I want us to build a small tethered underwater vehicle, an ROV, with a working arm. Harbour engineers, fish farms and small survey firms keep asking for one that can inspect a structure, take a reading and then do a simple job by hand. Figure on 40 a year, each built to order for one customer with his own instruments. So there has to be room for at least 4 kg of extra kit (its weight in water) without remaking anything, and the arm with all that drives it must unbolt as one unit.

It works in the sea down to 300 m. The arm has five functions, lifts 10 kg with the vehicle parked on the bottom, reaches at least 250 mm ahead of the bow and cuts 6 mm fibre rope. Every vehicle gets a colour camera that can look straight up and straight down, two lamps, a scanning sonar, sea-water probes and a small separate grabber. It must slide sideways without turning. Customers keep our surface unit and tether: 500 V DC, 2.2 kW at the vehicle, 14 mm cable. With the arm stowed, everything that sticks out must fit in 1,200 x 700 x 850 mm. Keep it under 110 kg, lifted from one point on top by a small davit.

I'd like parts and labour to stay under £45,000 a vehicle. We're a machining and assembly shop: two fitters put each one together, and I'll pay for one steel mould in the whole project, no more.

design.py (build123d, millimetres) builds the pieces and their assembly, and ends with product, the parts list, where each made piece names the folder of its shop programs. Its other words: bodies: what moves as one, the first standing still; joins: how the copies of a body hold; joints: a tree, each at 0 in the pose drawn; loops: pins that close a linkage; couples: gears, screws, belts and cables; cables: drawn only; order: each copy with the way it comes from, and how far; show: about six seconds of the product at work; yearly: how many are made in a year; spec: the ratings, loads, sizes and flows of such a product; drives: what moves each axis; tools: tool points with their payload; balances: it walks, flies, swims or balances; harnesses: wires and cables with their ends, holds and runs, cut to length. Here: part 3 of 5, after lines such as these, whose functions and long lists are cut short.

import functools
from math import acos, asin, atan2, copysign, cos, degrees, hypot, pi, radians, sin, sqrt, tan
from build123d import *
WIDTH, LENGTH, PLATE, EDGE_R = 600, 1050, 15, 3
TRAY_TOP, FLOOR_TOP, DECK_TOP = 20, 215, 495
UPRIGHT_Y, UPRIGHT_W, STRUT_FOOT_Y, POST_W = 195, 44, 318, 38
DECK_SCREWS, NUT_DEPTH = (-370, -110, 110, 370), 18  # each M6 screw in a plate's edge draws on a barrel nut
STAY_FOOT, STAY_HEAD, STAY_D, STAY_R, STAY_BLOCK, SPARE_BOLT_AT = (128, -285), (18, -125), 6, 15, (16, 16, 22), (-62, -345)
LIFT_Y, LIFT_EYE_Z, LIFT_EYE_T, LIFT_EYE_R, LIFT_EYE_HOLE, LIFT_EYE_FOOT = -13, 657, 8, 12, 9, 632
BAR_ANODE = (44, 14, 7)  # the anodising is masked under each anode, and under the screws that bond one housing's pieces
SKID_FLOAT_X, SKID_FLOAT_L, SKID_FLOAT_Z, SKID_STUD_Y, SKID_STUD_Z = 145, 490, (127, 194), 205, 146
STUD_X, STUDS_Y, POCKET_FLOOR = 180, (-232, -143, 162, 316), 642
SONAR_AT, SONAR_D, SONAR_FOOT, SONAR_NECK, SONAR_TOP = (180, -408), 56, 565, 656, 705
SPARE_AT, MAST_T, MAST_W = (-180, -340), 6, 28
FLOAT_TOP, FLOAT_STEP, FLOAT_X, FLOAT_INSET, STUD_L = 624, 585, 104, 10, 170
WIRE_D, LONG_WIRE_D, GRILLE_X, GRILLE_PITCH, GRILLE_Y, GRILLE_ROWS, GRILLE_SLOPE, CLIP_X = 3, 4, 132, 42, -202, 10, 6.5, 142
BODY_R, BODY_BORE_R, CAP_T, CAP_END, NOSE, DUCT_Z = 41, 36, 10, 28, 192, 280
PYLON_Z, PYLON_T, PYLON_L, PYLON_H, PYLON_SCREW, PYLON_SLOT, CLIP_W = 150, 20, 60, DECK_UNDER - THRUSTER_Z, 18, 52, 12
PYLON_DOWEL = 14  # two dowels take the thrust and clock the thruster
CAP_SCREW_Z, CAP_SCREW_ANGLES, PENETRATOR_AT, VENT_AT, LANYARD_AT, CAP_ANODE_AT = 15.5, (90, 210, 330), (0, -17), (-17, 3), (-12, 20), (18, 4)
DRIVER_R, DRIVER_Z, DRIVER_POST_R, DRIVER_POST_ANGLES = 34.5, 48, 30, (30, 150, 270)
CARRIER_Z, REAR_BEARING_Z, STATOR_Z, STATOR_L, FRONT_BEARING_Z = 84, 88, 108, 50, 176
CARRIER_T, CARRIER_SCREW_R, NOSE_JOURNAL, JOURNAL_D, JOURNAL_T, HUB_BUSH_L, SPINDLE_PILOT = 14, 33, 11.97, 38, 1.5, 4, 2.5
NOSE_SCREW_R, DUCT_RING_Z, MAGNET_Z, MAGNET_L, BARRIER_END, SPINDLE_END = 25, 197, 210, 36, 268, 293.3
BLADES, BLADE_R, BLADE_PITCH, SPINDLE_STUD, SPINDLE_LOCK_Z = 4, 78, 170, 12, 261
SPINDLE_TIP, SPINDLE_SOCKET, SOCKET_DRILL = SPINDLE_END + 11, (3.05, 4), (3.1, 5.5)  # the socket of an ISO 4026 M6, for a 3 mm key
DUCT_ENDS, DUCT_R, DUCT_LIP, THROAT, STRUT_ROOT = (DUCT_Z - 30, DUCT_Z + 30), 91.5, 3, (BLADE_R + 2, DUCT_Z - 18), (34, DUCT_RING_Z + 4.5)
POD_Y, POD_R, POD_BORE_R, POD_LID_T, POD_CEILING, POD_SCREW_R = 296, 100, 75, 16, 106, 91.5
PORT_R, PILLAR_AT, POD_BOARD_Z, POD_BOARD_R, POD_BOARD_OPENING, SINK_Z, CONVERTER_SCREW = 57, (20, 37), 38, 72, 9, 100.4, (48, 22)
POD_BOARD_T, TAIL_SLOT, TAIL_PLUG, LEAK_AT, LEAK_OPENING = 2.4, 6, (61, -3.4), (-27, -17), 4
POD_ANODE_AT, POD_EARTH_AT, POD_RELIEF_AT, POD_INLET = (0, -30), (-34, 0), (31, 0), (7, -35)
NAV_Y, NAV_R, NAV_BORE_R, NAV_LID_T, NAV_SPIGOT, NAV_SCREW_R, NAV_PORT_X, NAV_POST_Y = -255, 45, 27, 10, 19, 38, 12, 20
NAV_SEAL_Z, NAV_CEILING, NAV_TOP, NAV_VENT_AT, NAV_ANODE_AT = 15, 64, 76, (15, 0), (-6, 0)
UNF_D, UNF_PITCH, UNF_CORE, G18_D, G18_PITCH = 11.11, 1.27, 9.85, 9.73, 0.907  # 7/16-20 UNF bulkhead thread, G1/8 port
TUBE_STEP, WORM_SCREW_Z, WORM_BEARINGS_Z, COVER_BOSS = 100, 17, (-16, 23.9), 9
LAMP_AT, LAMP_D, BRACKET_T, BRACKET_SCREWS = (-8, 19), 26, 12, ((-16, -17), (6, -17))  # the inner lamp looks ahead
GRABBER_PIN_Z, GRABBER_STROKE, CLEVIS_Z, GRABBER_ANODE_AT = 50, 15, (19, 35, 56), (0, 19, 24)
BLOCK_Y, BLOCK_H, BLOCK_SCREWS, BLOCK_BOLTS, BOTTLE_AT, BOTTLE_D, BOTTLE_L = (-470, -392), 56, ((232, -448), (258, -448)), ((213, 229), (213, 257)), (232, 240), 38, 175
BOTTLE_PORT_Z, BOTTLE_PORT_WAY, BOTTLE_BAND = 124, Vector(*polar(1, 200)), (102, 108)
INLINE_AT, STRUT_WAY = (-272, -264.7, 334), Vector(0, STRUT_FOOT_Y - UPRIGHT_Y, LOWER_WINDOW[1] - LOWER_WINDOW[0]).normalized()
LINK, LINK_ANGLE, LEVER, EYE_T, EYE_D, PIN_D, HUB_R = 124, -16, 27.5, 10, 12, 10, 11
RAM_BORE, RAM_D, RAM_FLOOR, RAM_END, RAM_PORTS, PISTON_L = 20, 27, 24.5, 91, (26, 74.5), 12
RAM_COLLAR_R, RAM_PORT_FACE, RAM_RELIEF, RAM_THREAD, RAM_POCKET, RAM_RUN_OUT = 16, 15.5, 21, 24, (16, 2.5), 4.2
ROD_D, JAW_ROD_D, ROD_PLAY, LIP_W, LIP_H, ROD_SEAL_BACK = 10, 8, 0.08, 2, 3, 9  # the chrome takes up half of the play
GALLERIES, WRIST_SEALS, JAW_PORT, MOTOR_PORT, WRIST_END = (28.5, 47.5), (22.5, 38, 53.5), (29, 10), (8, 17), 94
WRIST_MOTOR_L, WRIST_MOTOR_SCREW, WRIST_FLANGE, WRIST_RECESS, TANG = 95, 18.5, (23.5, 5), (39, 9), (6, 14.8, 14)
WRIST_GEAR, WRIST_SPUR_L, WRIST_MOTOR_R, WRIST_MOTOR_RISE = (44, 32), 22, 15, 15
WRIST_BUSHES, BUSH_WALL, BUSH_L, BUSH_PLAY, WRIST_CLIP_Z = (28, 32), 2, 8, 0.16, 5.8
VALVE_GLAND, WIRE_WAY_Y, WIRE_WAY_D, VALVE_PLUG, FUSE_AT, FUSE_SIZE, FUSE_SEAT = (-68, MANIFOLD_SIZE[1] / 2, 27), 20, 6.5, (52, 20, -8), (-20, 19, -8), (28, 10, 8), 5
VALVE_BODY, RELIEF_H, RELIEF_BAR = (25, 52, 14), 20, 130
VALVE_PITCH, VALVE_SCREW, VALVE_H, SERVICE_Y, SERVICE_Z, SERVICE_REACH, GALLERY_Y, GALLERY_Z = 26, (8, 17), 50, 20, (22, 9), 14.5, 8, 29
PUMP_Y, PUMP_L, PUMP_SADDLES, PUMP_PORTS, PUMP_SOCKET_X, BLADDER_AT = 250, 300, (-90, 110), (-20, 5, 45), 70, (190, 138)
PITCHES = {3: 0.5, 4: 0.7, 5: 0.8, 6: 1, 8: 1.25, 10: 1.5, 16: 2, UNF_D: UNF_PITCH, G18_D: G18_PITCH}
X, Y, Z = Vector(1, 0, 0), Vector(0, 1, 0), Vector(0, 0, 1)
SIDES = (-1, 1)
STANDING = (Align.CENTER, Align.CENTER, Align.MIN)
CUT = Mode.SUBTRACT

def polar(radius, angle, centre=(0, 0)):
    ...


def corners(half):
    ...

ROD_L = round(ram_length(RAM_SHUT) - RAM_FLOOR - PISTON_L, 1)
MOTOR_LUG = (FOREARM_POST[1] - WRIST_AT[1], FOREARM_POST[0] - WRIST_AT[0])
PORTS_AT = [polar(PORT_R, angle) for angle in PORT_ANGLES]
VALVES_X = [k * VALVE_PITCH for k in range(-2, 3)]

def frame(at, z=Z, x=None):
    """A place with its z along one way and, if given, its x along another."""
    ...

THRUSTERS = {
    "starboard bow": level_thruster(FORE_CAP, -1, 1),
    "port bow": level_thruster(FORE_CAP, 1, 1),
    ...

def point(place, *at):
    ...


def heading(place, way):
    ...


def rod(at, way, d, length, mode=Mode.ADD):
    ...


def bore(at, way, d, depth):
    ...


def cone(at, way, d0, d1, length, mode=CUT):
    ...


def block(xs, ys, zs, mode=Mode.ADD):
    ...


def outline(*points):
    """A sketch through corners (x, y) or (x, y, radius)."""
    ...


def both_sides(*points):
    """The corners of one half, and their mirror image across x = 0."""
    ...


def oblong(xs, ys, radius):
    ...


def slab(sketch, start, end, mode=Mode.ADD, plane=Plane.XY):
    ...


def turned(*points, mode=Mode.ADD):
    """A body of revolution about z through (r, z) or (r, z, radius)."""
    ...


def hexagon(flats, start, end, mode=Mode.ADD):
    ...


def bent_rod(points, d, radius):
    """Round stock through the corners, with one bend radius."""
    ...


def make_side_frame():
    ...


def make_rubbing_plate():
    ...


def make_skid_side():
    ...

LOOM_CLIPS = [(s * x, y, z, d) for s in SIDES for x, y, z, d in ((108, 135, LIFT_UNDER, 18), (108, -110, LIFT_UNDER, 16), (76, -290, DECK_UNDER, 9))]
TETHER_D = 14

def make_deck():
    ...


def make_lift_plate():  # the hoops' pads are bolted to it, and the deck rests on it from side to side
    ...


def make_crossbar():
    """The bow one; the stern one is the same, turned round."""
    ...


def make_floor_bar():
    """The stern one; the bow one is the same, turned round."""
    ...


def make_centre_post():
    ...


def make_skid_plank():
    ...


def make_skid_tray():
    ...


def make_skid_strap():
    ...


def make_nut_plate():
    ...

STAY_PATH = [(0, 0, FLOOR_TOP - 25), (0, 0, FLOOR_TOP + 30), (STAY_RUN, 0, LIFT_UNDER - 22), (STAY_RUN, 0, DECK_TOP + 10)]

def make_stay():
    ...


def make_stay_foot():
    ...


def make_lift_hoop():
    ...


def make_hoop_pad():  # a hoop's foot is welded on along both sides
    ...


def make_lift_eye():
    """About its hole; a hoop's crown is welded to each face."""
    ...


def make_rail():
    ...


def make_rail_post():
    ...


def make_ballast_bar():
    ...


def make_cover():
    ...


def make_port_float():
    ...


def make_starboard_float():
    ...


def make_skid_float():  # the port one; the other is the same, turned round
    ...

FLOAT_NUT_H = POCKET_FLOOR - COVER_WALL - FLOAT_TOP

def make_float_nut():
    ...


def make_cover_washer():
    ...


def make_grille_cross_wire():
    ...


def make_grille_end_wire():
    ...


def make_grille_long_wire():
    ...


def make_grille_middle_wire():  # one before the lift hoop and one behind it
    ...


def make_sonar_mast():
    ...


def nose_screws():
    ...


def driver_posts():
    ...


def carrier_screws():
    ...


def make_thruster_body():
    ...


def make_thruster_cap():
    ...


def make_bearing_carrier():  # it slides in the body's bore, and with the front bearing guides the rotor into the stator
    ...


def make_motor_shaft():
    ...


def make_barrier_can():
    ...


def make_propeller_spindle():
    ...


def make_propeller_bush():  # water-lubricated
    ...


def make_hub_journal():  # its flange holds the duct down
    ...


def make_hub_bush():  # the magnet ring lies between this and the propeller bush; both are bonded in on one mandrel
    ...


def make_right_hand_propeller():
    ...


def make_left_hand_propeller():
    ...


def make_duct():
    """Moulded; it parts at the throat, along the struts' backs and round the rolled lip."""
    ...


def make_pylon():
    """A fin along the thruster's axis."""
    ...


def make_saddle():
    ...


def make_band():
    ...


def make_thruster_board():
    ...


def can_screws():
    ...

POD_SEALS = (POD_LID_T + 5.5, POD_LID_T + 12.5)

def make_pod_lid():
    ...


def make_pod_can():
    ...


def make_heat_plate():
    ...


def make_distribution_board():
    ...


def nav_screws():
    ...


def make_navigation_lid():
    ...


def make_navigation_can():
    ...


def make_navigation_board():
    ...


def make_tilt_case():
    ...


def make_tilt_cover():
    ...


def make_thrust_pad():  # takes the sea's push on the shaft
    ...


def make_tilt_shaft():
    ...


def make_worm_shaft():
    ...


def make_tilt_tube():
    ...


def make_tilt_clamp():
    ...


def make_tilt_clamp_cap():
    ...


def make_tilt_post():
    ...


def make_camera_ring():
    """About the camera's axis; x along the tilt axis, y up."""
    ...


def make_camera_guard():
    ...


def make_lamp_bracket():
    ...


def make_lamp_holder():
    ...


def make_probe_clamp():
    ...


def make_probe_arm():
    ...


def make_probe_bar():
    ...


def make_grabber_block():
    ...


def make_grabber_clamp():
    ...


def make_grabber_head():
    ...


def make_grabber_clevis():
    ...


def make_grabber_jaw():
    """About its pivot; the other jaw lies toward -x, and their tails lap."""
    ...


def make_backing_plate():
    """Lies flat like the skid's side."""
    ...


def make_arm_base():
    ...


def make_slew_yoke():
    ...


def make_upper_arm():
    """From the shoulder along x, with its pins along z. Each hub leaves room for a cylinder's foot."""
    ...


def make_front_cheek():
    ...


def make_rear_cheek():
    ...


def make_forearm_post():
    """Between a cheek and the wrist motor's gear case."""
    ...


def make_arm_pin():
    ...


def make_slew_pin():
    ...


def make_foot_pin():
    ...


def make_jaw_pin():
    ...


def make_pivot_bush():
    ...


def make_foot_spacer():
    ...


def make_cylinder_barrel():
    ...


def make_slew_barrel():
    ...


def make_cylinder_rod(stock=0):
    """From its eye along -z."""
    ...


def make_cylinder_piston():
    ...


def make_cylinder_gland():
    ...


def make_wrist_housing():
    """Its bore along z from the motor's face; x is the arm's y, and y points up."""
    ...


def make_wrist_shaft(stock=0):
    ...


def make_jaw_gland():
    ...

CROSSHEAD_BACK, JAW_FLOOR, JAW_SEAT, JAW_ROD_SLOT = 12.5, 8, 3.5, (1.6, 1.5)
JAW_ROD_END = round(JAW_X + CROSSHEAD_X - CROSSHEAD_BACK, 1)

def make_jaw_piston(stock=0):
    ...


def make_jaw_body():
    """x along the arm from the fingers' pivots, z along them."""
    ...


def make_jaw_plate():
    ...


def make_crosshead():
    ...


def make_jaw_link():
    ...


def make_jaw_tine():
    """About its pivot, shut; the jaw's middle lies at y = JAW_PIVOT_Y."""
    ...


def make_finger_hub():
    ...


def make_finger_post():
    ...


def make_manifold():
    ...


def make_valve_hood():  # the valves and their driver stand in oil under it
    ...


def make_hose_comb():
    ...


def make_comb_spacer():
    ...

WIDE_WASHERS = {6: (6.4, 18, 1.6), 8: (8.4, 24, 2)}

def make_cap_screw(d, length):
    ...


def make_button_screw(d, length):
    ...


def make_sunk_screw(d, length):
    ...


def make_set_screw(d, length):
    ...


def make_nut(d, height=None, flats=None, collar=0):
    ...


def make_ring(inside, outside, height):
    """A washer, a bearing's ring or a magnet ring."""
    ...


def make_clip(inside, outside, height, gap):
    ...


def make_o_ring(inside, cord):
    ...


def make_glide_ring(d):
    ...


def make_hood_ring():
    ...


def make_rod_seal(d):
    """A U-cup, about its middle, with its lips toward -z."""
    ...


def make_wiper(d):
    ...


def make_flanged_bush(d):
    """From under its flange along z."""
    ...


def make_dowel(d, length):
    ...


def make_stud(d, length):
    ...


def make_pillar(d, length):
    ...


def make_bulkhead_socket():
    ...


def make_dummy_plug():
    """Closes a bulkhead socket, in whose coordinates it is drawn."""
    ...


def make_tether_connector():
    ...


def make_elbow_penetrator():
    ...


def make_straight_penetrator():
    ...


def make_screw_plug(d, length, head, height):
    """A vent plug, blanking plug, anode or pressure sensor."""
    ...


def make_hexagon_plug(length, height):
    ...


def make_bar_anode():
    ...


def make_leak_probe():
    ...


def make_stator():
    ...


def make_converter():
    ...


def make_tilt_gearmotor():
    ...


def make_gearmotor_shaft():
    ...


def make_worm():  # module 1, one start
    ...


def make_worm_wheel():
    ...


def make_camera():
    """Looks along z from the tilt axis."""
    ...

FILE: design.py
def make_lamp():
    r = LAMP_D / 2
    with BuildPart() as part:
        turned((0, 0), (r, 0), (r, 26), (r - 2, 28), (r - 2, 36), (r, 38), (r, 45, 1), (9, 45), (9, 42), (8, 42), (3, 36), (0, 36))
        cone((0, r - 2, 20), Y, 9, 7, 9, Mode.ADD)
    return part.part


def make_sonar_body():
    with BuildPart() as part:
        turned((0, SONAR_FOOT - 15), (4, SONAR_FOOT - 15), (7, SONAR_FOOT), (SONAR_D / 2, SONAR_FOOT, 3), (SONAR_D / 2, SONAR_NECK), (0, SONAR_NECK))
    return part.part


def make_sonar_head():
    with BuildPart() as part:
        turned((0, SONAR_NECK), (SONAR_D / 2, SONAR_NECK), (SONAR_D / 2, 686), (SONAR_D / 2 + 1, 687), (SONAR_D / 2 + 1, SONAR_TOP, 3), (0, SONAR_TOP))
    return part.part


def make_hose_clip(r, reach, half, screw_angle):
    """Round a can and a bar, whose far corners lie at (-reach, +-half)."""
    leaves = degrees(atan2(half, -reach) - acos(r / hypot(reach, half)))
    with BuildPart() as part:
        for grow, mode in ((0.7, Mode.ADD), (0, CUT)):
            Cylinder(r + grow, CLIP_W, mode=mode)
            slab(outline((0, 0), polar(r + grow, leaves), (-reach - grow, half + grow / 2), (-reach - grow, -half - grow / 2), polar(r + grow, -leaves)), -CLIP_W / 2, CLIP_W / 2, mode)
        with PolarLocations(r + 1.65, 1, screw_angle):
            Box(2.7, 14, CLIP_W - 2)
            with Locations((2.55, 1.5)):
                Cylinder(3.5, 21, rotation=(90, 0, 0))
    return part.part


def make_main_probe():
    """z from the top of the probe arm."""
    with BuildPart() as part:
        turned((0, 51), (7.95, 51, 4), (7.95, -16), (7.5, -17), (UNF_D / 2, -17), (UNF_D / 2, -27), (0, -27))
    return part.part


def make_probe_connector():
    with BuildPart() as part:
        turned((0, -29), (UNF_D / 2, -29), (UNF_D / 2, -17), (9.5, -17), (9.5, -33), (8, -34), (8, -44), (6.5, -45), (6.5, -58), (4.5, -60), (0, -60))
    return part.part


def make_reference_probe():
    """z from the top of the probe bar."""
    with BuildPart() as part:
        turned((0, 16), (5, 16), (5, 8), (7.5, 6), (7.5, 0), (3.95, 0), (3.95, -21), (2.5, -25), (0, -25))
        hexagon(14, 16, 26)
    return part.part


def make_temperature_probe():
    with BuildPart() as part:
        turned((0, 25), (4, 25, 2), (4, 8), (7, 5), (7, 0), (3.95, 0), (3.95, -36), (2.5, -48), (0, -48))
    return part.part


def make_grabber_actuator():
    """z from the foot of the grabber's head."""
    with BuildPart() as part:
        turned((0, -196), (UNF_D / 2, -196), (UNF_D / 2, -186), (8, -186), (8, -180), (12.45, -180), (12.45, 0), (8, 0), (8, 11), (4.03, 11), (4.03, -30), (0, -30))
    return part.part


def make_grabber_rod():
    with BuildPart() as part:
        turned((0, -30), (4, -30), (4, CLEVIS_Z[0]), (3, CLEVIS_Z[0]), (3, CLEVIS_Z[0] + 8), (0, CLEVIS_Z[0] + 8))
    return part.part


def make_locking_sleeve():
    with BuildPart() as part:
        turned((0, 12), (UNF_D / 2, 12), (UNF_D / 2, 0), (13, 0, 2), (13, 42, 4), (0, 42))
    return part.part


def make_inline_socket():
    with BuildPart() as part:
        turned((0, 10), (UNF_D / 2, 10), (UNF_D / 2, 0), (10, 0), (10, -22), (4.5, -40), (0, -40))
    return part.part


def make_cable_tie():
    """Round a connector and the strut that lies toward -x."""
    half = UPRIGHT_W / 2 * STRUT_WAY.Z + 0.03
    with BuildPart() as part:
        for grow, mode in ((1.2, Mode.ADD), (0, CUT)):
            side = [polar(13 + grow, 68), (-13 - grow / 2, half + grow), (-13 - PLATE - grow, half + grow, 2 + grow)]
            rod((0, 0, 0), Z, 2 * (13 + grow), 4.8, mode)
            slab(outline(*side, *[(p[0], -p[1], *p[2:]) for p in side[::-1]]), 0, 4.8, mode)
        block((13.5, 19), (-4, 4), (-1.4, 6.2))
    return part.part


def make_driver_bottle():
    with BuildPart() as part:
        turned((0, 0), (BOTTLE_D / 2, 0), (BOTTLE_D / 2, BOTTLE_L, 5), (0, BOTTLE_L))
        rod((0, 0, BOTTLE_BAND[0]), Z, BOTTLE_D + 3, BOTTLE_BAND[1] - BOTTLE_BAND[0])  # the rim of its end cap
        for d, length in ((18, 26), (UNF_D, 36)):
            rod((0, 0, BOTTLE_PORT_Z), BOTTLE_PORT_WAY, d, length)
    return part.part


def make_loom_clip(d):
    """Its ring about y; the tab lies toward x, under z = 0."""
    with BuildPart() as part:
        rod((0, -6, -d / 2 - 2), Y, d + 4, 12)
        block((0, d / 2 + 18), (-6, 6), (-2, 0))
        bore((0, -6, -d / 2 - 2), Y, d, 12)
        bore((d / 2 + 11, 0, 0), -Z, 5.5, 2)
    return part.part


def make_grille_clip():
    with BuildPart() as part:
        slab(outline((-4, 0), (13, 0), (13, 2.5), (4, 2.5), (3, 5, 2), (-4, 5, 2)), -5, 5, plane=Plane.YZ)
        block((-5, 5), (-WIRE_D / 2, WIRE_D / 2), (0, WIRE_D), CUT)
        bore((0, 8, 0), Z, 4.2, 5)
    return part.part


GRIP_AT, GRIP_WAY, SHACKLE_Z, SHACKLE_H = (-99, 58, 712), Vector(*polar(1, -15)), LIFT_EYE_Z + LIFT_EYE_HOLE / 2 - 3, 30
GRIP_L, GRIP_MOUTH, GRIP_MESH, GRIP_WIRE = 117, 26, 9, 0.8


def make_shackle():
    """Its pin along y."""
    with BuildPart() as part:
        add(bent_rod([(0, -9, 0), (0, -9, SHACKLE_H), (0, 9, SHACKLE_H), (0, 9, 0)], 6, 8.5))
        for s, d in zip(SIDES, (6.4, 6)):  # M6 in the second eye
            rod((0, s * 5.9, 0), s * Y, 13, 6.2)
            bore((0, 0, 0), s * Y, d, 13)
    return part.part


def make_shackle_pin():
    with BuildPart() as part:
        rod((0, -15, 0), Y, 6, 28)
        rod((0, -14.1, 0), Y, 10, 2)
        rod((-1.5, -18, 0), X, 10, 3)
        bore((-1.5, -19, 0), X, 3, 3)
    return part.part


def on_grip(run, drop=0):
    return Vector(GRIP_AT) + GRIP_WAY * run - Z * drop


def make_tether_grip():
    """A wire stocking on the tether, with its eye in the shackle. Its mouth faces the vehicle, so that a pull from the surface draws it tight."""
    eye_z = SHACKLE_Z + SHACKLE_H + 2
    with BuildPart() as stocking:
        rod((0, 0, 0), Z, TETHER_D + 2 * GRIP_WIRE, GRIP_L)
        rod((0, 0, 0), Z, 18, GRIP_MOUTH)  # whipped and taped
        bore((0, 0, 0), Z, TETHER_D, GRIP_L)
        for k, z in enumerate(range(GRIP_MOUTH + GRIP_MESH, GRIP_L - GRIP_MESH, GRIP_MESH)):
            for turn in (0, 90):
                slab(outline((0, z - 7), (3.8, z), (0, z + 7), (-3.8, z)), -10, 10, CUT, Plane.XZ.rotated((0, 0, 45 * k + turn)))
    with BuildPart() as part:
        with BuildLine() as tail:
            Spline((0, LIFT_Y + 7, eye_z + 2), (16, 14, eye_z + 3), on_grip(100, 13), on_grip(60, 11), on_grip(GRIP_MOUTH - 8, 9.5), tangents=((0.5, 1, 0.2), -GRIP_WAY))
        with BuildSketch(Plane(tail.line @ 0, z_dir=tail.line % 0)):
            Circle(1.5)
        sweep(path=tail.line)
        with Locations(frame((0, LIFT_Y, eye_z), X)):
            Torus(7, 2)
        with Locations(frame(GRIP_AT, GRIP_WAY, Z)):
            add(stocking.part)
    return part.part


def make_hose_fitting():
    with BuildPart() as part:
        rod((0, 0, 0), -Z, 5, 5)
        hexagon(7, 0, 4)
        rod((0, 0, 4), Z, 6.8, 10)
        Hole(1.2)
    return part.part


ANGLED_KNEE, ANGLED_WAY, ANGLED_L = Z * 6, (X + Z).normalized(), 12


def make_angled_fitting():
    with BuildPart() as part:
        rod((0, 0, 0), -Z, 5, 5)
        hexagon(7, 0, 4)
        with Locations(ANGLED_KNEE):
            Sphere(3.45)
        rod(ANGLED_KNEE, ANGLED_WAY, 6.8, ANGLED_L)
        bore(ANGLED_KNEE + Z, -Z, 2.4, 12)
        bore(ANGLED_KNEE, ANGLED_WAY, 2.2, ANGLED_L)
    return part.part


def make_supply_fitting():
    with BuildPart() as part:
        rod((0, 0, -8), Z, G18_D, 8)
        hexagon(13, 0, 6)
        rod((0, 0, 6), Z, 11, 14)
        Hole(2)
    return part.part


def make_wrist_motor():
    """A planetary gear on the flange; behind it a spur stage lifts the piston motor clear of the upper arm."""
    (half, thick), r, gear_l, top = WRIST_FLANGE, WRIST_MOTOR_R, WRIST_GEAR[1], WRIST_MOTOR_RISE + WRIST_MOTOR_R + 2
    with BuildPart() as part:
        slab(oblong((-half, half), (-half, half), 4), -thick, 0)
        rod((0, 0, 0), -Z, *WRIST_GEAR)
        slab(outline(*both_sides((8, -7.5, 4), (r, 4, 8), (r, top, 2))), -gear_l - WRIST_SPUR_L, -gear_l)
        rod((0, WRIST_MOTOR_RISE, -WRIST_MOTOR_L), Z, 2 * r - 0.5, WRIST_MOTOR_L - gear_l - WRIST_SPUR_L)
        rod((0, 0, 0), Z, WRIST_RECESS[0] - 0.05, 1.5)
        bore((0, 0, -15), Z, 16.05, 17)
        for at in corners((WRIST_MOTOR_SCREW, WRIST_MOTOR_SCREW)):
            bore((*at, 0), -Z, 4.5, thick)
        for s in SIDES:
            bore((s * MOTOR_PORT[0], MOTOR_PORT[1], -WRIST_MOTOR_L), Z, 5, 6)
            bore((s * r, *MOTOR_LUG), -s * X, 5, 7)
    return part.part


def make_wrist_motor_shaft():
    with BuildPart() as part:
        rod((0, 0, -15), Z, 16, 16.5)
        Box(*TANG, align=STANDING)
    return part.part


def make_power_unit():
    with BuildPart() as part:
        rod((-PUMP_L / 2, 0, 0), X, 2 * BODY_R, PUMP_L)
        chamfer(part.edges().filter_by(GeomType.CIRCLE), 3)
        block((-40, 90), (-44, 20), (-20, 44))
        for x in PUMP_PORTS:
            bore((x, -44, 0), Y, G18_D, 10)
        bore((PUMP_SOCKET_X, -20, 44), -Z, UNF_D, 18)
    return part.part


def make_bladder():
    with BuildPart() as part:
        rod((-60, 0, 0), X, 2 * BODY_R, 120)
        fillet(part.edges().filter_by(GeomType.CIRCLE), 12)
        bore((-60, 0, 0), X, G18_D, 10)
    return part.part


def make_solenoid_valve():
    with BuildPart() as part:
        Box(*VALVE_BODY, align=STANDING)
        block((-12, 12), (-12, 12), (VALVE_BODY[2], VALVE_H))
        for s in SIDES:
            bore((s * VALVE_SCREW[0], s * VALVE_SCREW[1], 0), Z, 4.5, VALVE_BODY[2])
    return part.part


def make_port_relief():  # it lies under its solenoid valve, on the cylinder's side of the pilot checks, so that a joint gives way to an overload
    with BuildPart() as part:
        Box(*VALVE_BODY[:2], RELIEF_H, align=STANDING)
        for s in SIDES:
            bore((s * VALVE_SCREW[0], s * VALVE_SCREW[1], 0), Z, 4.5, RELIEF_H)
            bore((0, s * VALVE_BODY[1] / 2, RELIEF_H / 2), -s * Y, 12, 1)  # a cartridge for each line
            for y in (GALLERY_Y, SERVICE_Y):
                bore((0, s * y, 0), Z, 3, RELIEF_H)
    return part.part


def make_valve_fuse():
    with BuildPart() as part:
        Box(*FUSE_SIZE, align=STANDING)
        with Locations((0, 0, FUSE_SIZE[2])):
            CounterBoreHole(1.7, 3.25, FUSE_SIZE[2] - FUSE_SEAT)
    return part.part


def make_valve_driver():
    with BuildPart() as part:
        slab(oblong((-68, 68), (-16, 25), 6), -8, 10)
        for x in VALVES_X:
            block((x - 11.98, x + 11.98), (-11.98, 11.98), (-8, 0), CUT)
        bore(FUSE_AT, Z, 3, 6)
    return part.part


def make_ball_knob():
    with BuildPart() as part:
        with Locations((0, 0, 8)):
            Sphere(10)
        split(bisect_by=Plane.XY)
        bore((0, 0, 0), Z, 6, 11)
    return part.part


def make_barrel_nut():
    with BuildPart() as part:
        Cylinder(5, 14)
        bore((-5, 0, 0), X, 6, 10)
    return part.part


# The list of pieces: name -> (how it is drawn, its entry in the product)

PP, ACETAL, ALU, STEEL = "PP", "acetal (POM)", "aluminium 6061-T6", "stainless steel 316"
BLACK, ANODISED, BRIGHT, RED, RUBBER = "#1d1e21 plastic", "black anodised", "stainless steel", "#c8202a plastic", "black rubber"
FINISHES = {PP: BLACK, ACETAL: BLACK, "PA12": BLACK, "foam": "dark grey plastic", ALU: ANODISED, STEEL: BRIGHT, "FR4": "green plastic"}


def thread(male, d, start, end, pitch=None):
    start, end = [(0, 0, p) if isinstance(p, (int, float)) else p for p in (start, end)]
    return {"male": male, "d": d, "pitch": pitch or PITCHES[d], "from": start, "to": end}


def made(maker, material, finish=None, **more):
    return maker, {"folder": maker.__name__[5:], "material": material, "finish": finish or FINISHES[material], **more}


def bought(name, maker, *sizes, finish=BRIGHT, **more):
    return functools.partial(maker, *sizes), {"bought": name, "finish": finish, **more}


def a4(name, maker, *sizes, **more):
    return bought(name, maker, *sizes, material=STEEL, **more)


def o_ring(inside, cord):
    return bought(f"ORING {inside}x{cord}", make_o_ring, inside, cord, finish=RUBBER, material="rubber NBR")  # 70 Shore A, and 90 in the arm


def bearing(code, inside, split, outside, width):
    name = f"BEARING {code}"
    return {f"Bearing {code} inner": bought(name, make_ring, inside, split, width), f"Bearing {code} outer": bought(name, make_ring, split + 0.1, outside, width)}


MOTOR = "frameless brushless motor 48 V 300 W 1.9 N m with Hall encoder"
COUPLING = "magnet coupling 3 N m, encapsulated NdFeB magnet rings on steel"
GEARMOTOR = "DC gearmotor 22 mm 48 V 6 W 16:1 with RS-485 servo controller and suppression"
WORM_SET = "worm reducer gear set, module 1, 26:1, self-locking"
POTENTIOMETER = "hollow-shaft potentiometer 10k"
WRIST_MOTOR = "subsea hydraulic gearmotor, axial-piston motor 0.4 cm3 with 36:1 gear, 18.5 N m at 120 bar, stainless shaft"  # 0.76 N m x 36, less a third for friction
PUSH_ROD = "subsea electric linear actuator 48 V 400 N with encoder"
SONAR = "scanning sonar 700 kHz 48 V 4 W RS-485"
CAMERA, LAMP = "subsea colour camera 48 V 4 W, 300 m", "subsea LED lamp 48 V 15 W, RS-485 dimming"
UNF_STUB = lambda length: [thread(True, UNF_D, 0, -length)]

PIECES = {
    "Side frame": made(make_side_frame, PP),
    "Skid side": made(make_skid_side, PP, threads=[thread(False, 8, *[(s * SKID_STUD_Y, SKID_STUD_Z, z) for z in (0, PLATE)]) for s in SIDES]),
    "Deck": made(make_deck, PP, threads=[thread(False, 8, (s * STUD_X, y, 0), (s * STUD_X, y, PLATE)) for s in SIDES for y in STUDS_Y]),
    "Lift plate": made(make_lift_plate, ALU),
    "Crossbar": made(make_crossbar, PP),

    "Floor bar": made(make_floor_bar, PP),
    "Centre post": made(make_centre_post, PP),
    "Skid plank": made(make_skid_plank, PP),
    "Skid tray": made(make_skid_tray, PP),
    "Skid strap": made(make_skid_strap, ALU),
    "Nut plate": made(make_nut_plate, STEEL),
    "Stay": made(make_stay, STEEL, threads=[thread(True, STAY_D, STAY_PATH[0], (0, 0, FLOOR_TOP + STAY_BLOCK[2]))]),
    "Stay foot": made(make_stay_foot, STEEL, threads=[thread(False, STAY_D, 0, STAY_BLOCK[2])]),
    "Lift hoop": made(make_lift_hoop, STEEL),
    "Hoop pad": made(make_hoop_pad, STEEL),
    "Lift eye": made(make_lift_eye, STEEL),
    "Rubbing plate": made(make_rubbing_plate, STEEL),
    "Cable rail": made(make_rail, STEEL),
    "Rail post": made(make_rail_post, STEEL),
    "Ballast bar": made(make_ballast_bar, STEEL, "black paint"),
    "Cover": made(make_cover, "ASA", "#f4b400 plastic"),
    "Port float": made(make_port_float, "foam"),  # all floats are rigid closed-cell foam for 300 m, of 250 kg/m3
    "Starboard float": made(make_starboard_float, "foam"),
    "Skid float": made(make_skid_float, "foam"),
    "Float nut": made(make_float_nut, ACETAL, threads=[thread(False, 8, 0, FLOAT_NUT_H)]),
    "Cover washer": made(make_cover_washer, ACETAL),
    "Grille cross wire": made(make_grille_cross_wire, STEEL),
    "Grille end wire": made(make_grille_end_wire, STEEL),
    "Grille long wire": made(make_grille_long_wire, STEEL),
    "Grille middle wire": made(make_grille_middle_wire, STEEL),
    "Sonar mast": made(make_sonar_mast, STEEL, "black paint"),
    "Thruster body": made(make_thruster_body, ALU),
    "Thruster cap": made(make_thruster_cap, ALU),
    "Bearing carrier": made(make_bearing_carrier, ALU, "aluminium"),
    "Motor shaft": made(make_motor_shaft, STEEL),
    "Barrier can": made(make_barrier_can, ACETAL, threads=[thread(False, 6, BARRIER_END, BARRIER_END - SPINDLE_STUD - 1.5)]),
    "Propeller spindle": made(make_propeller_spindle, STEEL, threads=[thread(True, 6, BARRIER_END, BARRIER_END - SPINDLE_STUD), thread(True, 6, SPINDLE_END, SPINDLE_TIP)]),
    "Propeller bush": made(make_propeller_bush, "phenolic laminate", "brown plastic"),
    "Hub journal": made(make_hub_journal, STEEL),
    "Hub bush": made(make_hub_bush, "phenolic laminate", "brown plastic"),
    "Right-hand propeller": made(make_right_hand_propeller, "PA12"),
    "Left-hand propeller": made(make_left_hand_propeller, "PA12"),
    "Duct": made(make_duct, "PA6-GF30", BLACK),
    "Pylon": made(make_pylon, PP),
    "Saddle": made(make_saddle, PP),
    "Band": made(make_band, STEEL),
    "Thruster board": made(make_thruster_board, "FR4"),
    "Pod lid": made(make_pod_lid, ALU),
    "Pod can": made(make_pod_can, ALU),
    "Heat plate": made(make_heat_plate, ALU, "aluminium"),
    "Distribution board": made(make_distribution_board, "FR4"),
    "Navigation lid": made(make_navigation_lid, ALU),
    "Navigation can": made(make_navigation_can, ALU),
    "Navigation board": made(make_navigation_board, "FR4"),
    "Tilt case": made(make_tilt_case, ALU),
    "Tilt cover": made(make_tilt_cover, ALU),
    "Thrust pad": made(make_thrust_pad, "phosphor bronze", "bronze"),
    "Tilt shaft": made(make_tilt_shaft, STEEL),
    "Worm shaft": made(make_worm_shaft, STEEL),
    "Tilt tube": made(make_tilt_tube, ALU),
    "Tilt clamp": made(make_tilt_clamp, ACETAL),
    "Tilt clamp cap": made(make_tilt_clamp_cap, ACETAL),
    "Tilt post": made(make_tilt_post, PP),
    "Camera ring": made(make_camera_ring, ALU),
    "Camera guard": made(make_camera_guard, ACETAL, "#4a4e55 plastic"),
    "Lamp bracket": made(make_lamp_bracket, ACETAL),
    "Lamp holder": made(make_lamp_holder, ACETAL),
    "Probe clamp": made(make_probe_clamp, ACETAL),
    "Probe arm": made(make_probe_arm, ACETAL),
    "Probe bar": made(make_probe_bar, ACETAL),
    "Grabber block": made(make_grabber_block, ACETAL),
    "Grabber clamp": made(make_grabber_clamp, ACETAL),
    "Grabber head": made(make_grabber_head, ALU),
    "Grabber clevis": made(make_grabber_clevis, STEEL),
    "Grabber jaw": made(make_grabber_jaw, ALU),
    "Backing plate": made(make_backing_plate, ALU),
    "Arm base": made(make_arm_base, ALU),
    "Slew yoke": made(make_slew_yoke, ALU),
    "Upper arm": made(make_upper_arm, ALU),
    "Front cheek": made(make_front_cheek, ALU),
    "Rear cheek": made(make_rear_cheek, ALU),
    "Forearm post": made(make_forearm_post, ALU),
    "Arm pin": made(make_arm_pin, STEEL),  # all pins are of cold-drawn bar
    "Slew pin": made(make_slew_pin, STEEL),
    "Foot pin": made(make_foot_pin, STEEL),
    "Jaw pin": made(make_jaw_pin, STEEL),
    "Pivot bush": made(make_pivot_bush, "phenolic laminate", BLACK),
    "Foot spacer": made(make_foot_spacer, ACETAL),
    "Cylinder barrel": made(make_cylinder_barrel, STEEL, threads=[thread(False, RAM_THREAD, RAM_END, RAM_END - 8, 1)]),
    "Slew barrel": made(make_slew_barrel, STEEL, threads=[thread(False, RAM_THREAD, RAM_END, RAM_END - 8, 1)]),
    "Cylinder rod": made(make_cylinder_rod, STEEL, threads=[thread(True, 8, -ROD_L, -ROD_L - 11.5)]),
    "Cylinder piston": made(make_cylinder_piston, "phosphor bronze", "bronze", threads=[thread(False, 8, PISTON_L, 0)]),
    "Cylinder gland": made(make_cylinder_gland, "phosphor bronze", "bronze", threads=[thread(True, RAM_THREAD, RAM_END, RAM_END - 7, 1)]),
    "Wrist housing": made(make_wrist_housing, ALU),
    "Wrist shaft": made(make_wrist_shaft, STEEL, "blackened steel"),
    "Jaw gland": made(make_jaw_gland, "phosphor bronze", "bronze"),
    "Jaw piston": made(make_jaw_piston, STEEL, threads=[thread(True, 8, JAW_ROD_END - 2.5, JAW_ROD_END + 8)]),
    "Jaw body": made(make_jaw_body, ALU),
    "Jaw plate": made(make_jaw_plate, STEEL),
    "Crosshead": made(make_crosshead, STEEL, threads=[thread(False, 8, (-CROSSHEAD_BACK, 0, 0), (-4.5, 0, 0))]),
    "Jaw link": made(make_jaw_link, "phosphor bronze", "bronze"),
    "Jaw tine": made(make_jaw_tine, STEEL, "blackened steel"),
    "Finger hub": made(make_finger_hub, "phosphor bronze", "bronze"),
    "Finger post": made(make_finger_post, STEEL),
    "Manifold": made(make_manifold, ALU),
    "Valve hood": made(make_valve_hood, ACETAL),
    "Hose comb": made(make_hose_comb, ACETAL),
    "Comb spacer": made(make_comb_spacer, ACETAL),
    **{f"Cap screw M{d}x{n}": a4(f"ISO4762 M{d}x{n}", make_cap_screw, d, n) for d, n in ((3, 8), (3, 10), (3, 20), (4, 12), (4, 20), (4, 40), (5, 16), (5, 20), (5, 30), (5, 55), (6, 40), (6, 55), (6, 80))},
    **{f"Button screw M{d}x{n}": a4(f"ISO7380 M{d}x{n}", make_button_screw, d, n) for d, n in ((4, 6), (4, 10), (4, 20), (4, 25), (4, 35), (5, 10), (5, 12), (5, 25), (5, 35), (6, 25), (6, 40), (8, 25), (8, 30))},
    **{f"Sunk screw M{d}x{n}": a4(f"ISO10642 M{d}x{n}", make_sunk_screw, d, n) for d, n in ((4, 10), (4, 12), (8, 25))},
    **{f"Set screw M{d}x{n}": a4(f"ISO4026 M{d}x{n}", make_set_screw, d, n) for d, n in ((3, 4), (4, 6), (4, 8), (4, 10), (5, 5))},
    **{f"Dowel {d}x{n}": a4(f"ISO2338 {d}x{n}", make_dowel, d, n) for d, n in ((4, 10), (4, 14), (4, 20), (4, 26), (5, 14), (5, 18), (5, 20))},
    **{f"Pillar M{d}x{n}": a4(f"hexagon spacer M{d} x {n}, male-female", make_pillar, d, n, threads=[thread(True, d, 0, -6), thread(False, d, n, n - 9)]) for d, n in ((3, 20), (4, 22), (4, 60))},
    **{f"O-ring {d}x{cord}": o_ring(d, cord) for d, cord in ((5.6, 1.5), (9.6, 1.5), (15, 1.8), (16.8, 2), (17.8, 2), (18.8, 2), (25, 1.8), (31.6, 1.5), (33.6, 1.5), (38.8, 2), (50.8, 2), (67, 3), (145, 3))},
    **bearing(686, 6, 8.2, 13, 5),
    **bearing(688, 8, 10.6, 16, 5),
    **bearing(6001, 12, 17.1, 28, 8),
    **bearing(6800, 10, 12.9, 19, 5),
    **{f"Flanged bush {d}": bought(f"flanged polymer plain bush for sea water {d} x {d + 2 * BUSH_WALL} x {BUSH_L + BUSH_WALL}", make_flanged_bush, d, finish=BLACK, material=ACETAL) for d in WRIST_BUSHES},
    **{f"Rod seal {d}": bought(f"U-cup lip seal {d} x {d + 2 * LIP_W} x {LIP_H}, 90 Shore A, 160 bar", make_rod_seal, d, finish=RUBBER, material="rubber NBR") for d in (JAW_ROD_D, ROD_D)},
    **{f"Wiper {d}": bought(f"press-in rod wiper {d} x {d + 2 * LIP_W} x {LIP_H}", make_wiper, d, finish=RUBBER, material="rubber NBR") for d in (JAW_ROD_D, ROD_D)},
    "Glide ring": bought("carbon-filled PTFE rotary glide ring for a bore of 30, 200 bar", make_glide_ring, 30, finish=BLACK, material="PTFE", flexible=True),
    "Piston glide ring": bought(f"carbon-filled PTFE piston glide ring for a bore of {RAM_BORE}, double-acting, 200 bar", make_glide_ring, RAM_BORE, finish=BLACK, material="PTFE", flexible=True),
    "Hood O-ring": bought("O-ring 126 x 2, laid in an oblong groove", make_hood_ring, finish=RUBBER, material="rubber NBR"),
    "Stud M8x170": a4("ROD M8x170", make_stud, 8, STUD_L),
    "Lock nut M4": a4("ISO10511 M4", make_nut, 4, None, None, 1.8),
    "Nut M6": a4("ISO4032 M6", make_nut, 6),
    "Thin nut M8": a4("ISO4035 M8", make_nut, 8, 4),
    "Lock nut M6": a4("ISO7040 M6", make_nut, 6, None, None, 1.8),
    "Ball knob": bought("ball knob DIN 319, 20, M6", make_ball_knob, finish=BLACK, material="PA6", threads=[thread(False, 6, 0, 11)]),
    "Barrel nut": a4("barrel nut M6, 10 x 14", make_barrel_nut, threads=[thread(False, 6, (-5, 0, 0), (5, 0, 0))]),
    **{f"Wide washer M{d}": a4(f"wide washer ISO 7093 M{d}", make_ring, *sizes) for d, sizes in WIDE_WASHERS.items()},
    "Eye bush": bought("PTFE-lined bronze bush 10 x 12 x 10", make_ring, PIN_D, EYE_D + 0.04, EYE_T, finish="bronze", material="phosphor bronze"),
    "E-clip 8": a4("DIN6799 8", make_clip, 8, 16, 1, 6.5),
    "E-clip 5": a4("DIN6799 5", make_clip, 5, 11, 0.7, 4.1),
    "Retaining ring 28": a4("spiral retaining ring for a shaft of 28, light duty", make_clip, 27, 31.4, 0.64, 1, flexible=True),
    "Shim 6": a4("shim ring 6 x 8 x 1", make_ring, 6.05, 8, 1),
    "Shim 28": a4("shim ring 28 x 36 x 1", make_ring, 28.1, 36, 1),
    "Cover bush": bought("polymer plain bush for sea water 6 x 10 x 4.5", make_ring, 6.02, 10.04, 4.5, finish=BLACK, material=ACETAL),
    "Stator": bought(MOTOR, make_stator, finish="copper", grams=620),
    "Rotor": bought(MOTOR, make_ring, 15.06, 36.5, 45, finish="steel", grams=290),
    "Inner magnet ring": bought(COUPLING, make_ring, 12.06, 25, MAGNET_L, material="steel", grams=100),
    "Outer magnet ring": bought(COUPLING, make_ring, 36.6, 47, MAGNET_L, material="steel", grams=180),
    "Elbow penetrator": bought("moulded right-angle cable penetrator 7/16-20 UNF with O-ring", make_elbow_penetrator, finish=RUBBER, grams=35, threads=UNF_STUB(12)),
    "Straight penetrator": bought("moulded cable penetrator 7/16-20 UNF with O-ring", make_straight_penetrator, finish=RUBBER, grams=20, threads=UNF_STUB(10)),
    "Bulkhead socket": bought("subsea bulkhead socket, 4 contacts, 7/16-20 UNF with O-ring", make_bulkhead_socket, finish=RUBBER, grams=30, threads=UNF_STUB(16)),
    "Dummy plug": bought("subsea dummy plug for a 4-contact bulkhead socket", make_dummy_plug, finish=RUBBER, grams=5),
    "Tether socket": bought("subsea bulkhead socket 630 V 14 A, 7 contacts, 7/16-20 UNF with O-ring", make_tether_connector, grams=60, threads=UNF_STUB(16)),
    "Vent plug": bought("vacuum test and vent plug M6 with O-ring", make_screw_plug, 6, 10, 12, 7, finish=RED, grams=3, threads=[thread(True, 6, 0, -10)]),
    "Blanking plug": a4("vent plug 7/16-20 UNF with O-ring", make_hexagon_plug, 9, 11, threads=UNF_STUB(9)),
    "Relief valve": a4("subsea pressure relief valve 0.7 bar with vacuum test port, 7/16-20 UNF with O-ring", make_hexagon_plug, 14, 16, threads=UNF_STUB(14)),
    "Leak probe": bought("sponge-tipped leak probe with lead", make_leak_probe, finish="blue plastic", grams=1),
    "Bar anode": bought("zinc anode 44 x 14 x 7", make_bar_anode, finish="zinc", material="zinc"),
    "Anode": bought("zinc anode 24 x 12, M6 stud", make_screw_plug, 6, 7, 24, 12, finish="zinc", material="zinc", threads=[thread(True, 6, 0, -7)]),
    "Depth sensor": bought("pressure sensor 40 bar, 3.3 V ratiometric, 7/16-20 UNF with O-ring", make_screw_plug, UNF_D, 16, 19, 18, grams=45, threads=UNF_STUB(16)),
    "Converter": bought("isolated DC-DC converter 500 V to 48 V 2200 W with input fuse", make_converter, finish="aluminium", grams=520,
                        threads=[thread(False, 4, (*at, 0), (*at, -8)) for at in corners(CONVERTER_SCREW)]),
    "Thermal pad": bought("thermal gap pad 130 x 2", make_ring, 0, 130, 2, finish="grey rubber", material="silicone"),
    "Tilt gearmotor": bought(GEARMOTOR, make_tilt_gearmotor, grams=140),
    "Tilt gearmotor shaft": bought(GEARMOTOR, make_gearmotor_shaft, grams=3),
    "Worm": bought(WORM_SET, make_worm, finish="steel", grams=22, threads=[thread(False, 3, (7, 0, WORM_SCREW_Z), (2.6, 0, WORM_SCREW_Z))]),
    "Worm wheel": bought(WORM_SET, make_worm_wheel, finish="bronze", grams=38),
    "Potentiometer": bought(POTENTIOMETER, make_ring, 12.1, 22, 8, finish="blue plastic", grams=5),
    "Potentiometer rotor": bought(POTENTIOMETER, make_ring, 7.965, 12, 6, finish="white plastic", grams=1),
    "Camera": bought(CAMERA, make_camera, finish=ANODISED, grams=260),
    "Camera window": bought(CAMERA, make_ring, 0, 50, 5, finish="clear", material="glass"),
    "Lamp": bought(LAMP, make_lamp, grams=70),
    "Lamp window": bought(LAMP, make_ring, 0, 18, 3, finish="clear", material="glass"),
    "Sonar body": bought(SONAR, make_sonar_body, finish=ANODISED, grams=330),
    "Sonar head": bought(SONAR, make_sonar_head, finish="#8e1420 plastic", grams=130),
    "Hose clip": a4("worm-drive hose clip 50-70", make_hose_clip, SONAR_D / 2, SONAR_D / 2 + MAST_T, MAST_W / 2, 270, flexible=True),
    "Thruster clip": a4("worm-drive hose clip 80-100", make_hose_clip, BODY_R, PYLON_SLOT, PYLON_T / 2, 118, flexible=True),
    "Main probe": bought("conductivity probe 16 mm, 48 V, RS-485, two auxiliary inputs", make_main_probe, finish=BLACK, grams=30, threads=[thread(True, UNF_D, -17, -27)]),
    "Probe connector": bought("subsea cable plug with locking sleeve", make_probe_connector, grams=35, threads=[thread(False, UNF_D, -17, -29)]),
    "Reference probe": bought("reference electrode 8 mm", make_reference_probe, grams=20),
    "Temperature probe": bought("Pt100 temperature probe 8 mm", make_temperature_probe, finish=BLACK, grams=10),
    "Grabber actuator": bought(PUSH_ROD, make_grabber_actuator, finish=ANODISED, grams=260, threads=[thread(True, 16, 0, 11), thread(True, UNF_D, -186, -196)]),
    "Grabber rod": bought(PUSH_ROD, make_grabber_rod, grams=21, threads=[thread(True, 6, CLEVIS_Z[0], CLEVIS_Z[0] + 8)]),
    "Red connector": bought("subsea cable connector with red locking sleeve", make_locking_sleeve, finish=RED, grams=35, threads=[thread(False, UNF_D, 0, 12)]),
    "Driver bottle": bought("subsea actuator driver 48 V 2 A, RS-485", make_driver_bottle, finish="#55565a plastic", grams=380,
                            threads=[thread(True, UNF_D, *[tuple(Z * BOTTLE_PORT_Z + BOTTLE_PORT_WAY * r) for r in (26, 36)])]),
    **{f"Loom clip {d}": bought(f"nylon P-clip {d}", make_loom_clip, d, finish=BLACK, material="PA6") for d in (*[clip[3] for clip in LOOM_CLIPS], TETHER_D)},
    "Inline socket": bought("moulded subsea inline socket, 4 contacts", make_inline_socket, finish=RUBBER, grams=30, threads=[thread(True, UNF_D, 0, 10)]),
    "Cable tie": bought("cable tie 4.8 x 200", make_cable_tie, finish=BLACK, material="PA6", flexible=True),
    "Grille clip": bought("nylon wire clip 3", make_grille_clip, finish="white plastic", material="PA6"),
    "Shackle": a4("dee shackle 6, working load 300 kg", make_shackle, threads=[thread(False, 6, (0, 5.9, 0), (0, 12.1, 0))]),
    "Shackle pin": a4("screw pin of a dee shackle 6", make_shackle_pin, threads=[thread(True, 6, (0, 5, 0), (0, 13, 0))]),
    "Tether grip": bought("wire cable grip 12-15 with eye", make_tether_grip, finish="#77705a paint", flexible=True, grams=45),
    "Hose fitting": a4("swaged swivel hose fitting M5 with seal, 3 bore, 250 bar", make_hose_fitting, threads=[thread(True, 5, 0, -5)]),
    "Angled fitting": a4("swaged swivel hose fitting M5 with seal, 45 degrees, 3 bore, 250 bar", make_angled_fitting, threads=[thread(True, 5, 0, -5)]),
    "Supply fitting": a4("swaged swivel hose fitting G1/8 with seal, 4 bore, 250 bar", make_supply_fitting, threads=[thread(True, G18_D, 0, -8)]),
    "Port plug": a4("port plug G1/8 with seal", make_screw_plug, G18_D, 8, 14, 4, threads=[thread(True, G18_D, 0, -8)]),
    "Wrist motor": bought(WRIST_MOTOR, make_wrist_motor, finish=ANODISED, grams=650,
                          threads=[thread(False, 5, (s * MOTOR_PORT[0], MOTOR_PORT[1], -WRIST_MOTOR_L), (s * MOTOR_PORT[0], MOTOR_PORT[1], 6 - WRIST_MOTOR_L)) for s in SIDES]
                          + [thread(False, 5, (s * WRIST_MOTOR_R, *MOTOR_LUG), (s * (WRIST_MOTOR_R - 7), *MOTOR_LUG)) for s in SIDES]),
    "Wrist motor shaft": bought(WRIST_MOTOR, make_wrist_motor_shaft, grams=35),
    "Power unit": bought("subsea hydraulic power unit 48 V 250 W, 0.8 l/min 120 bar, with relief valve, filter and RS-485 node", make_power_unit, finish=ANODISED, grams=4800,
                         threads=[*[thread(False, G18_D, (x, -44, 0), (x, -34, 0)) for x in PUMP_PORTS], thread(False, UNF_D, (PUMP_SOCKET_X, -20, 44), (PUMP_SOCKET_X, -20, 26))]),
    "Bladder": bought("guarded nitrile compensating bladder 0.4 l, oil-filled", make_bladder, finish=BLACK, grams=750, threads=[thread(False, G18_D, (-60, 0, 0), (-50, 0, 0))]),
    "Solenoid valve": bought("4/3 solenoid valve 48 V 8 W 140 bar with pilot checks and restrictors", make_solenoid_valve, finish=ANODISED, grams=240),
    "Valve driver": bought("potted plug-on valve driver, 10 outputs, RS-485", make_valve_driver, finish=BLACK, grams=170, threads=[thread(False, 3, FUSE_AT, tuple(Vector(FUSE_AT) + Z * 6))]),
    "Port relief": bought(f"sandwich port relief valve, A and B to T, {RELIEF_BAR} bar, with anti-cavitation checks and face O-rings", make_port_relief, finish=ANODISED, grams=100),
    "Valve fuse": bought("solid-body fuse 2 A 125 V DC in a holder with screw terminals", make_valve_fuse, finish=BLACK, grams=5),
}


# Where each copy lies, and the order in which it goes in

PLACES, BODIES, JOINS, JOINTS, LOOPS, DRIVES, COUPLES = {}, {"frame": []}, [], [], [], [], []
HERE = Location()


class Bench:
    """A sub-assembly in its own coordinates."""

    def __init__(self, name, place=HERE, body="frame"):
        self.name, self.place, self.body, self.steps = name, place, body, []

    def aside(self, name, place=HERE, body=None):
        return Bench(f"{self.name} {name}", self.place * place, body or self.body)

    def copy(self, piece, place=HERE, body=None):
        PLACES.setdefault(piece, []).append(self.place * place)
        name = f"{piece}-{len(PLACES[piece])}"
        BODIES.setdefault(body or self.body, []).append(name)
        return name

    def step(self, names, way=None, travel=0, **more):
        if isinstance(way, list):
            more["path"] = [heading(self.place, move) for move in way]
        elif way is not None:
            more.update({"from": heading(self.place, way), "travel": travel})
        self.steps.append({"put": names, **more})

    def put(self, piece, places=HERE, way=None, travel=0, body=None, **joins):
        """One step. Further words name a join and the copy that it is made to."""
        names = [self.copy(piece, place, body) for place in (places if isinstance(places, list) else [places])]
        self.step(names, way, travel)
        JOINS.extend([name, other, kind] for name in names for kind, other in joins.items())
        return names if isinstance(places, list) else names[0]

    def screws(self, piece, points, out, travel=None, body=None):
        """Threaded parts whose z points the way they come from."""
        return self.put(piece, [frame(at, out) for at in points], out, travel or float(piece.rpartition("x")[2]) + 2, body)

    def washered(self, piece, points, out, travel=None):
        """Where a loaded screw or nut bears on plastic."""
        d = int(piece.rpartition(" M")[2][0])
        self.screws(f"Wide washer M{d}", points, out, travel or 18)
        self.screws(piece, [Vector(at) + out * WIDE_WASHERS[d][2] for at in points], out, travel)

    def barrel_nuts(self, plate, points, out, across):
        """For screws that enter a plate's edge at the points."""
        self.put("Barrel nut", [frame(Vector(at) - out * NUT_DEPTH, across, out) for at in points], across, 20, press=plate)

    def bar_anode(self, at, out, along, body=None):
        self.put("Bar anode", frame(at, out, along), out, 10, body)
        self.screws("Sunk screw M4x12", [Vector(at) + out * BAR_ANODE[2]], out, body=body)

    def ring(self, piece, place, body=None):
        """An O-ring or clip, which has no straight way in."""
        name = self.copy(piece, place, body)
        self.step([name], in_place="opened")  # O-rings are stretched on, E-clips pushed on from the side, hose clips threaded and screwed up
        return name

    def bearing(self, code, place, way, travel, shaft, housing, fits=("press", "press")):
        """shaft and housing: (copy, body). A ring that is glued slides on with retaining compound; one without a fit lies between shoulders."""
        names = [self.copy(f"Bearing {code} {ring}", place, body) for ring, (_, body) in (("inner", shaft), ("outer", housing))]
        self.step(names, way, travel)
        JOINS.extend([name, seat, fit] for name, (seat, _), fit in zip(names, (shaft, housing), fits) if fit)
        return names

    def pin(self, piece, at, out, grip, body, clip="E-clip 8"):
        name = self.put(piece, frame(at, out, X), out, grip + 6, body)
        self.ring(clip, frame(Vector(at) - out * (grip + 0.2), -out, X), body)
        return name

    def take(self, bench, way=None, travel=0):
        self.steps.append({"group": bench.name, "steps": bench.steps})
        self.step(["@" + bench.name], way, travel)

    def joint(self, name, kind, on, moves, at, axis, span=None, **more):
        JOINTS.append({"name": name, "type": kind, "on": on, "moves": moves, "at": point(self.place, *at), "axis": heading(self.place, axis), **({"range": span} if span else {}), **more})

    def loop(self, a, b, at, axis, along=None):
        LOOPS.append({"between": [a, b], "at": point(self.place, *at), "axis": heading(self.place, axis), **({"type": "slot", "along": heading(self.place, along)} if along else {})})


def coming(piece):
    """The name of a piece's next copy."""
    return f"{piece}-{len(PLACES.get(piece, ())) + 1}"


def drive(joint, by, rated, peak, speed):
    DRIVES.append({"joint": joint, "by": by, "rated": rated, "peak": peak, "speed": speed})


def level(points, z):
    return [(*at, z) for at in points]


def build_thruster(name, hand):
    spin = f"{name} propeller"
    unit = Bench(f"{name} thruster", THRUSTERS[name])
    body = unit.put("Thruster body")
    stator = unit.put("Stator", Pos(Z=STATOR_Z), -Z, 170, glue=body)
    unit.bearing(6001, Pos(Z=FRONT_BEARING_Z), Z, 20, (coming("Motor shaft"), spin), (body, "frame"), ("glue", "press"))
    rotor = unit.aside("rotor", body=spin)
    shaft = rotor.put("Motor shaft")
    magnets = rotor.put("Rotor", Pos(Z=STATOR_Z + 5), -Z, 80, glue=shaft)
    carrier = rotor.aside("carrier", body="frame")
    plate = carrier.put("Bearing carrier", Pos(Z=CARRIER_Z))
    carrier.bearing(6001, Pos(Z=REAR_BEARING_Z), Z, 15, (shaft, spin), (plate, "frame"))
    rotor.take(carrier, -Z, 15)  # pressed on by its inner ring
    unit.take(rotor, -Z, 250)  # the shaft is 20 mm into the front bearing when the magnets reach the stator
    unit.screws("Cap screw M3x20", level(carrier_screws(), CARRIER_Z), -Z, 100)
    driver = unit.put("Inner magnet ring", Pos(Z=MAGNET_Z), Z, 45, spin, glue=shaft)
    barrier = unit.aside("barrier")
    barrier.put("Barrier can")
    barrier.ring("O-ring 33.6x1.5", Pos(Z=NOSE - 4))
    barrier.put("Propeller spindle", HERE, Z, 15)
    barrier.screws("Set screw M4x10", [(13, 0, SPINDLE_LOCK_Z)], X, 18)  # the propeller's drag turns both ways
    unit.take(barrier, Z, 70)
    unit.put("Duct", HERE, Z, 115)
    unit.put("Hub journal", HERE, Z, 115)
    unit.screws("Button screw M4x20", level(nose_screws(), STRUT_ROOT[1] + JOURNAL_T), Z)
    screw = unit.aside("propeller", body=spin)
    hub = screw.put(f"{hand}-hand propeller")
    screw.put("Propeller bush", HERE, -Z, 90, glue=hub)
    screw.put("Outer magnet ring", Pos(Z=MAGNET_Z), -Z, 45, glue=hub, magnet=driver)  # coupled through the can's wall, and slips at 3 N m
    screw.put("Hub bush", HERE, -Z, 10, glue=hub)
    unit.take(screw, Z, 110)
    unit.put("Wide washer M6", Pos(Z=SPINDLE_END), Z, 20)
    unit.put("Lock nut M6", Pos(Z=SPINDLE_END + 1.6), Z, 20)
    cap = unit.aside("cap")
    cap.put("Thruster cap")
    cap.ring("O-ring 67x3", Pos(Z=23))
    cap.put("Elbow penetrator", frame((*PENETRATOR_AT, 0), -Z, -Y), -Z, 15)
    cap.screws("Vent plug", [(*VENT_AT, 0)], -Z, 12)
    cap.screws("Button screw M4x6", [(*LANYARD_AT, -1)], -Z)  # on the eye of the plug's lanyard
    cap.bar_anode((*CAP_ANODE_AT, 0), -Z, Y)
    cap.screws("Pillar M3x20", level(driver_posts(), CAP_END), Z, 10)
    cap.put("Thruster board", Pos(Z=DRIVER_Z), Z, 20)
    cap.screws("Cap screw M3x8", level(driver_posts(), DRIVER_Z + 1.6), Z)
    unit.take(cap, -Z, 70)
    for a in CAP_SCREW_ANGLES:
        unit.screws("Button screw M4x10", [(*polar(BODY_R, a), CAP_SCREW_Z)], Vector(*polar(1, a)))
    unit.joint(spin, "hinge", "frame", spin, (0, 0, DUCT_Z), Z)
    drive(spin, [stator, magnets], 1.9, 3, 7000)
    return unit


def build_pylon(name):
    pylon = Bench(f"{name} pylon", THRUSTERS[name] * Pos(Z=PYLON_Z))
    fin = pylon.put("Pylon")
    pylon.put("Dowel 4x14", [frame((0, BODY_R - 4.5, s * PYLON_DOWEL), Y) for s in SIDES], -Y, 20, press=fin)
    pylon.barrel_nuts(fin, [(0, PYLON_H, s * PYLON_SCREW) for s in SIDES], Y, X)
    return pylon


def build_pod():
    pod = Bench("junction pod", Pos(0, POD_Y, DECK_TOP))
    lid = pod.put("Pod lid")
    for z in POD_SEALS:
        pod.ring("O-ring 145x3", Pos(Z=z))
    pod.screws("Tether socket", [(0, 0, 0)], -Z, 20)
    pod.screws("Relief valve", [(*POD_RELIEF_AT, 0)], -Z, 20)
    pod.screws("Anode", [(*POD_ANODE_AT, 0)], -Z, 10)
    sockets = pod.screws("Bulkhead socket", level(PORTS_AT, 0), -Z, 20)
    pod.put("Dummy plug", frame((*PORTS_AT[0], 0), -Z), -Z, 20, press=sockets[0])  # until the customer's instrument takes its place
    pod.screws("Button screw M4x6", [(*POD_EARTH_AT, POD_LID_T + 0.8)], Z)  # earth, on a ring lug
    pod.put("Leak probe", Pos(*LEAK_AT, POD_LID_T), Z, 25, glue=lid)  # on the floor, where water gathers
    pod.screws("Pillar M4x22", level(corners(PILLAR_AT), POD_LID_T), Z, 10)
    pod.put("Distribution board", Pos(Z=POD_BOARD_Z), Z, 20)
    pod.screws("Pillar M4x60", level(corners(PILLAR_AT), POD_BOARD_Z + POD_BOARD_T), Z, 10)
    sink = pod.aside("converter", Pos(Z=SINK_Z))
    plate = sink.put("Heat plate")
    sink.put("Converter", HERE, -Z, 20)
    sink.screws("Sunk screw M4x10", level(corners(CONVERTER_SCREW), 4), Z)
    pod.take(sink, Z, 40)
    pod.screws("Sunk screw M4x10", level(corners(PILLAR_AT), SINK_Z + 4), Z)
    pod.put("Thermal pad", Pos(Z=SINK_Z + 4), Z, 10)
    pod.put("Pod can", HERE, Z, 110)
    pod.screws("Cap screw M5x20", level(can_screws(), POD_LID_T + 8), Z)
    return pod


def build_navigation_pod():
    pod, posts = Bench("navigation pod", Pos(0, NAV_Y, DECK_TOP)), [(0, s * NAV_POST_Y) for s in SIDES]
    pod.put("Navigation lid")
    pod.ring("O-ring 50.8x2", Pos(Z=NAV_SEAL_Z))
    pod.screws("Bulkhead socket", [(NAV_PORT_X, 0, 0)], -Z, 20)
    pod.screws("Depth sensor", [(-NAV_PORT_X, 0, 0)], -Z, 20)
    pod.screws("Pillar M3x20", level(posts, NAV_SPIGOT), Z, 10)
    pod.put("Navigation board", Pos(Z=NAV_SPIGOT + 20), Z, 20)
    pod.screws("Cap screw M3x8", level(posts, NAV_SPIGOT + 21.6), Z)
    pod.put("Navigation can", HERE, Z, 60)
    pod.screws("Cap screw M5x16", level(nav_screws(), NAV_LID_T + 8), Z)
    pod.screws("Vent plug", [(*NAV_VENT_AT, NAV_TOP)], Z, 12)
    pod.bar_anode((*NAV_ANODE_AT, NAV_TOP), Z, Y)
    return pod


def fit_lamp(bench, place):
    bench.step([bench.copy("Lamp", place), bench.copy("Lamp window", place * Pos(Z=42))], Z, 25)
    bench.screws("Set screw M4x8", [(place.position.X, place.position.Y + LAMP_D / 2 + 8, BRACKET_T / 2)], Y)
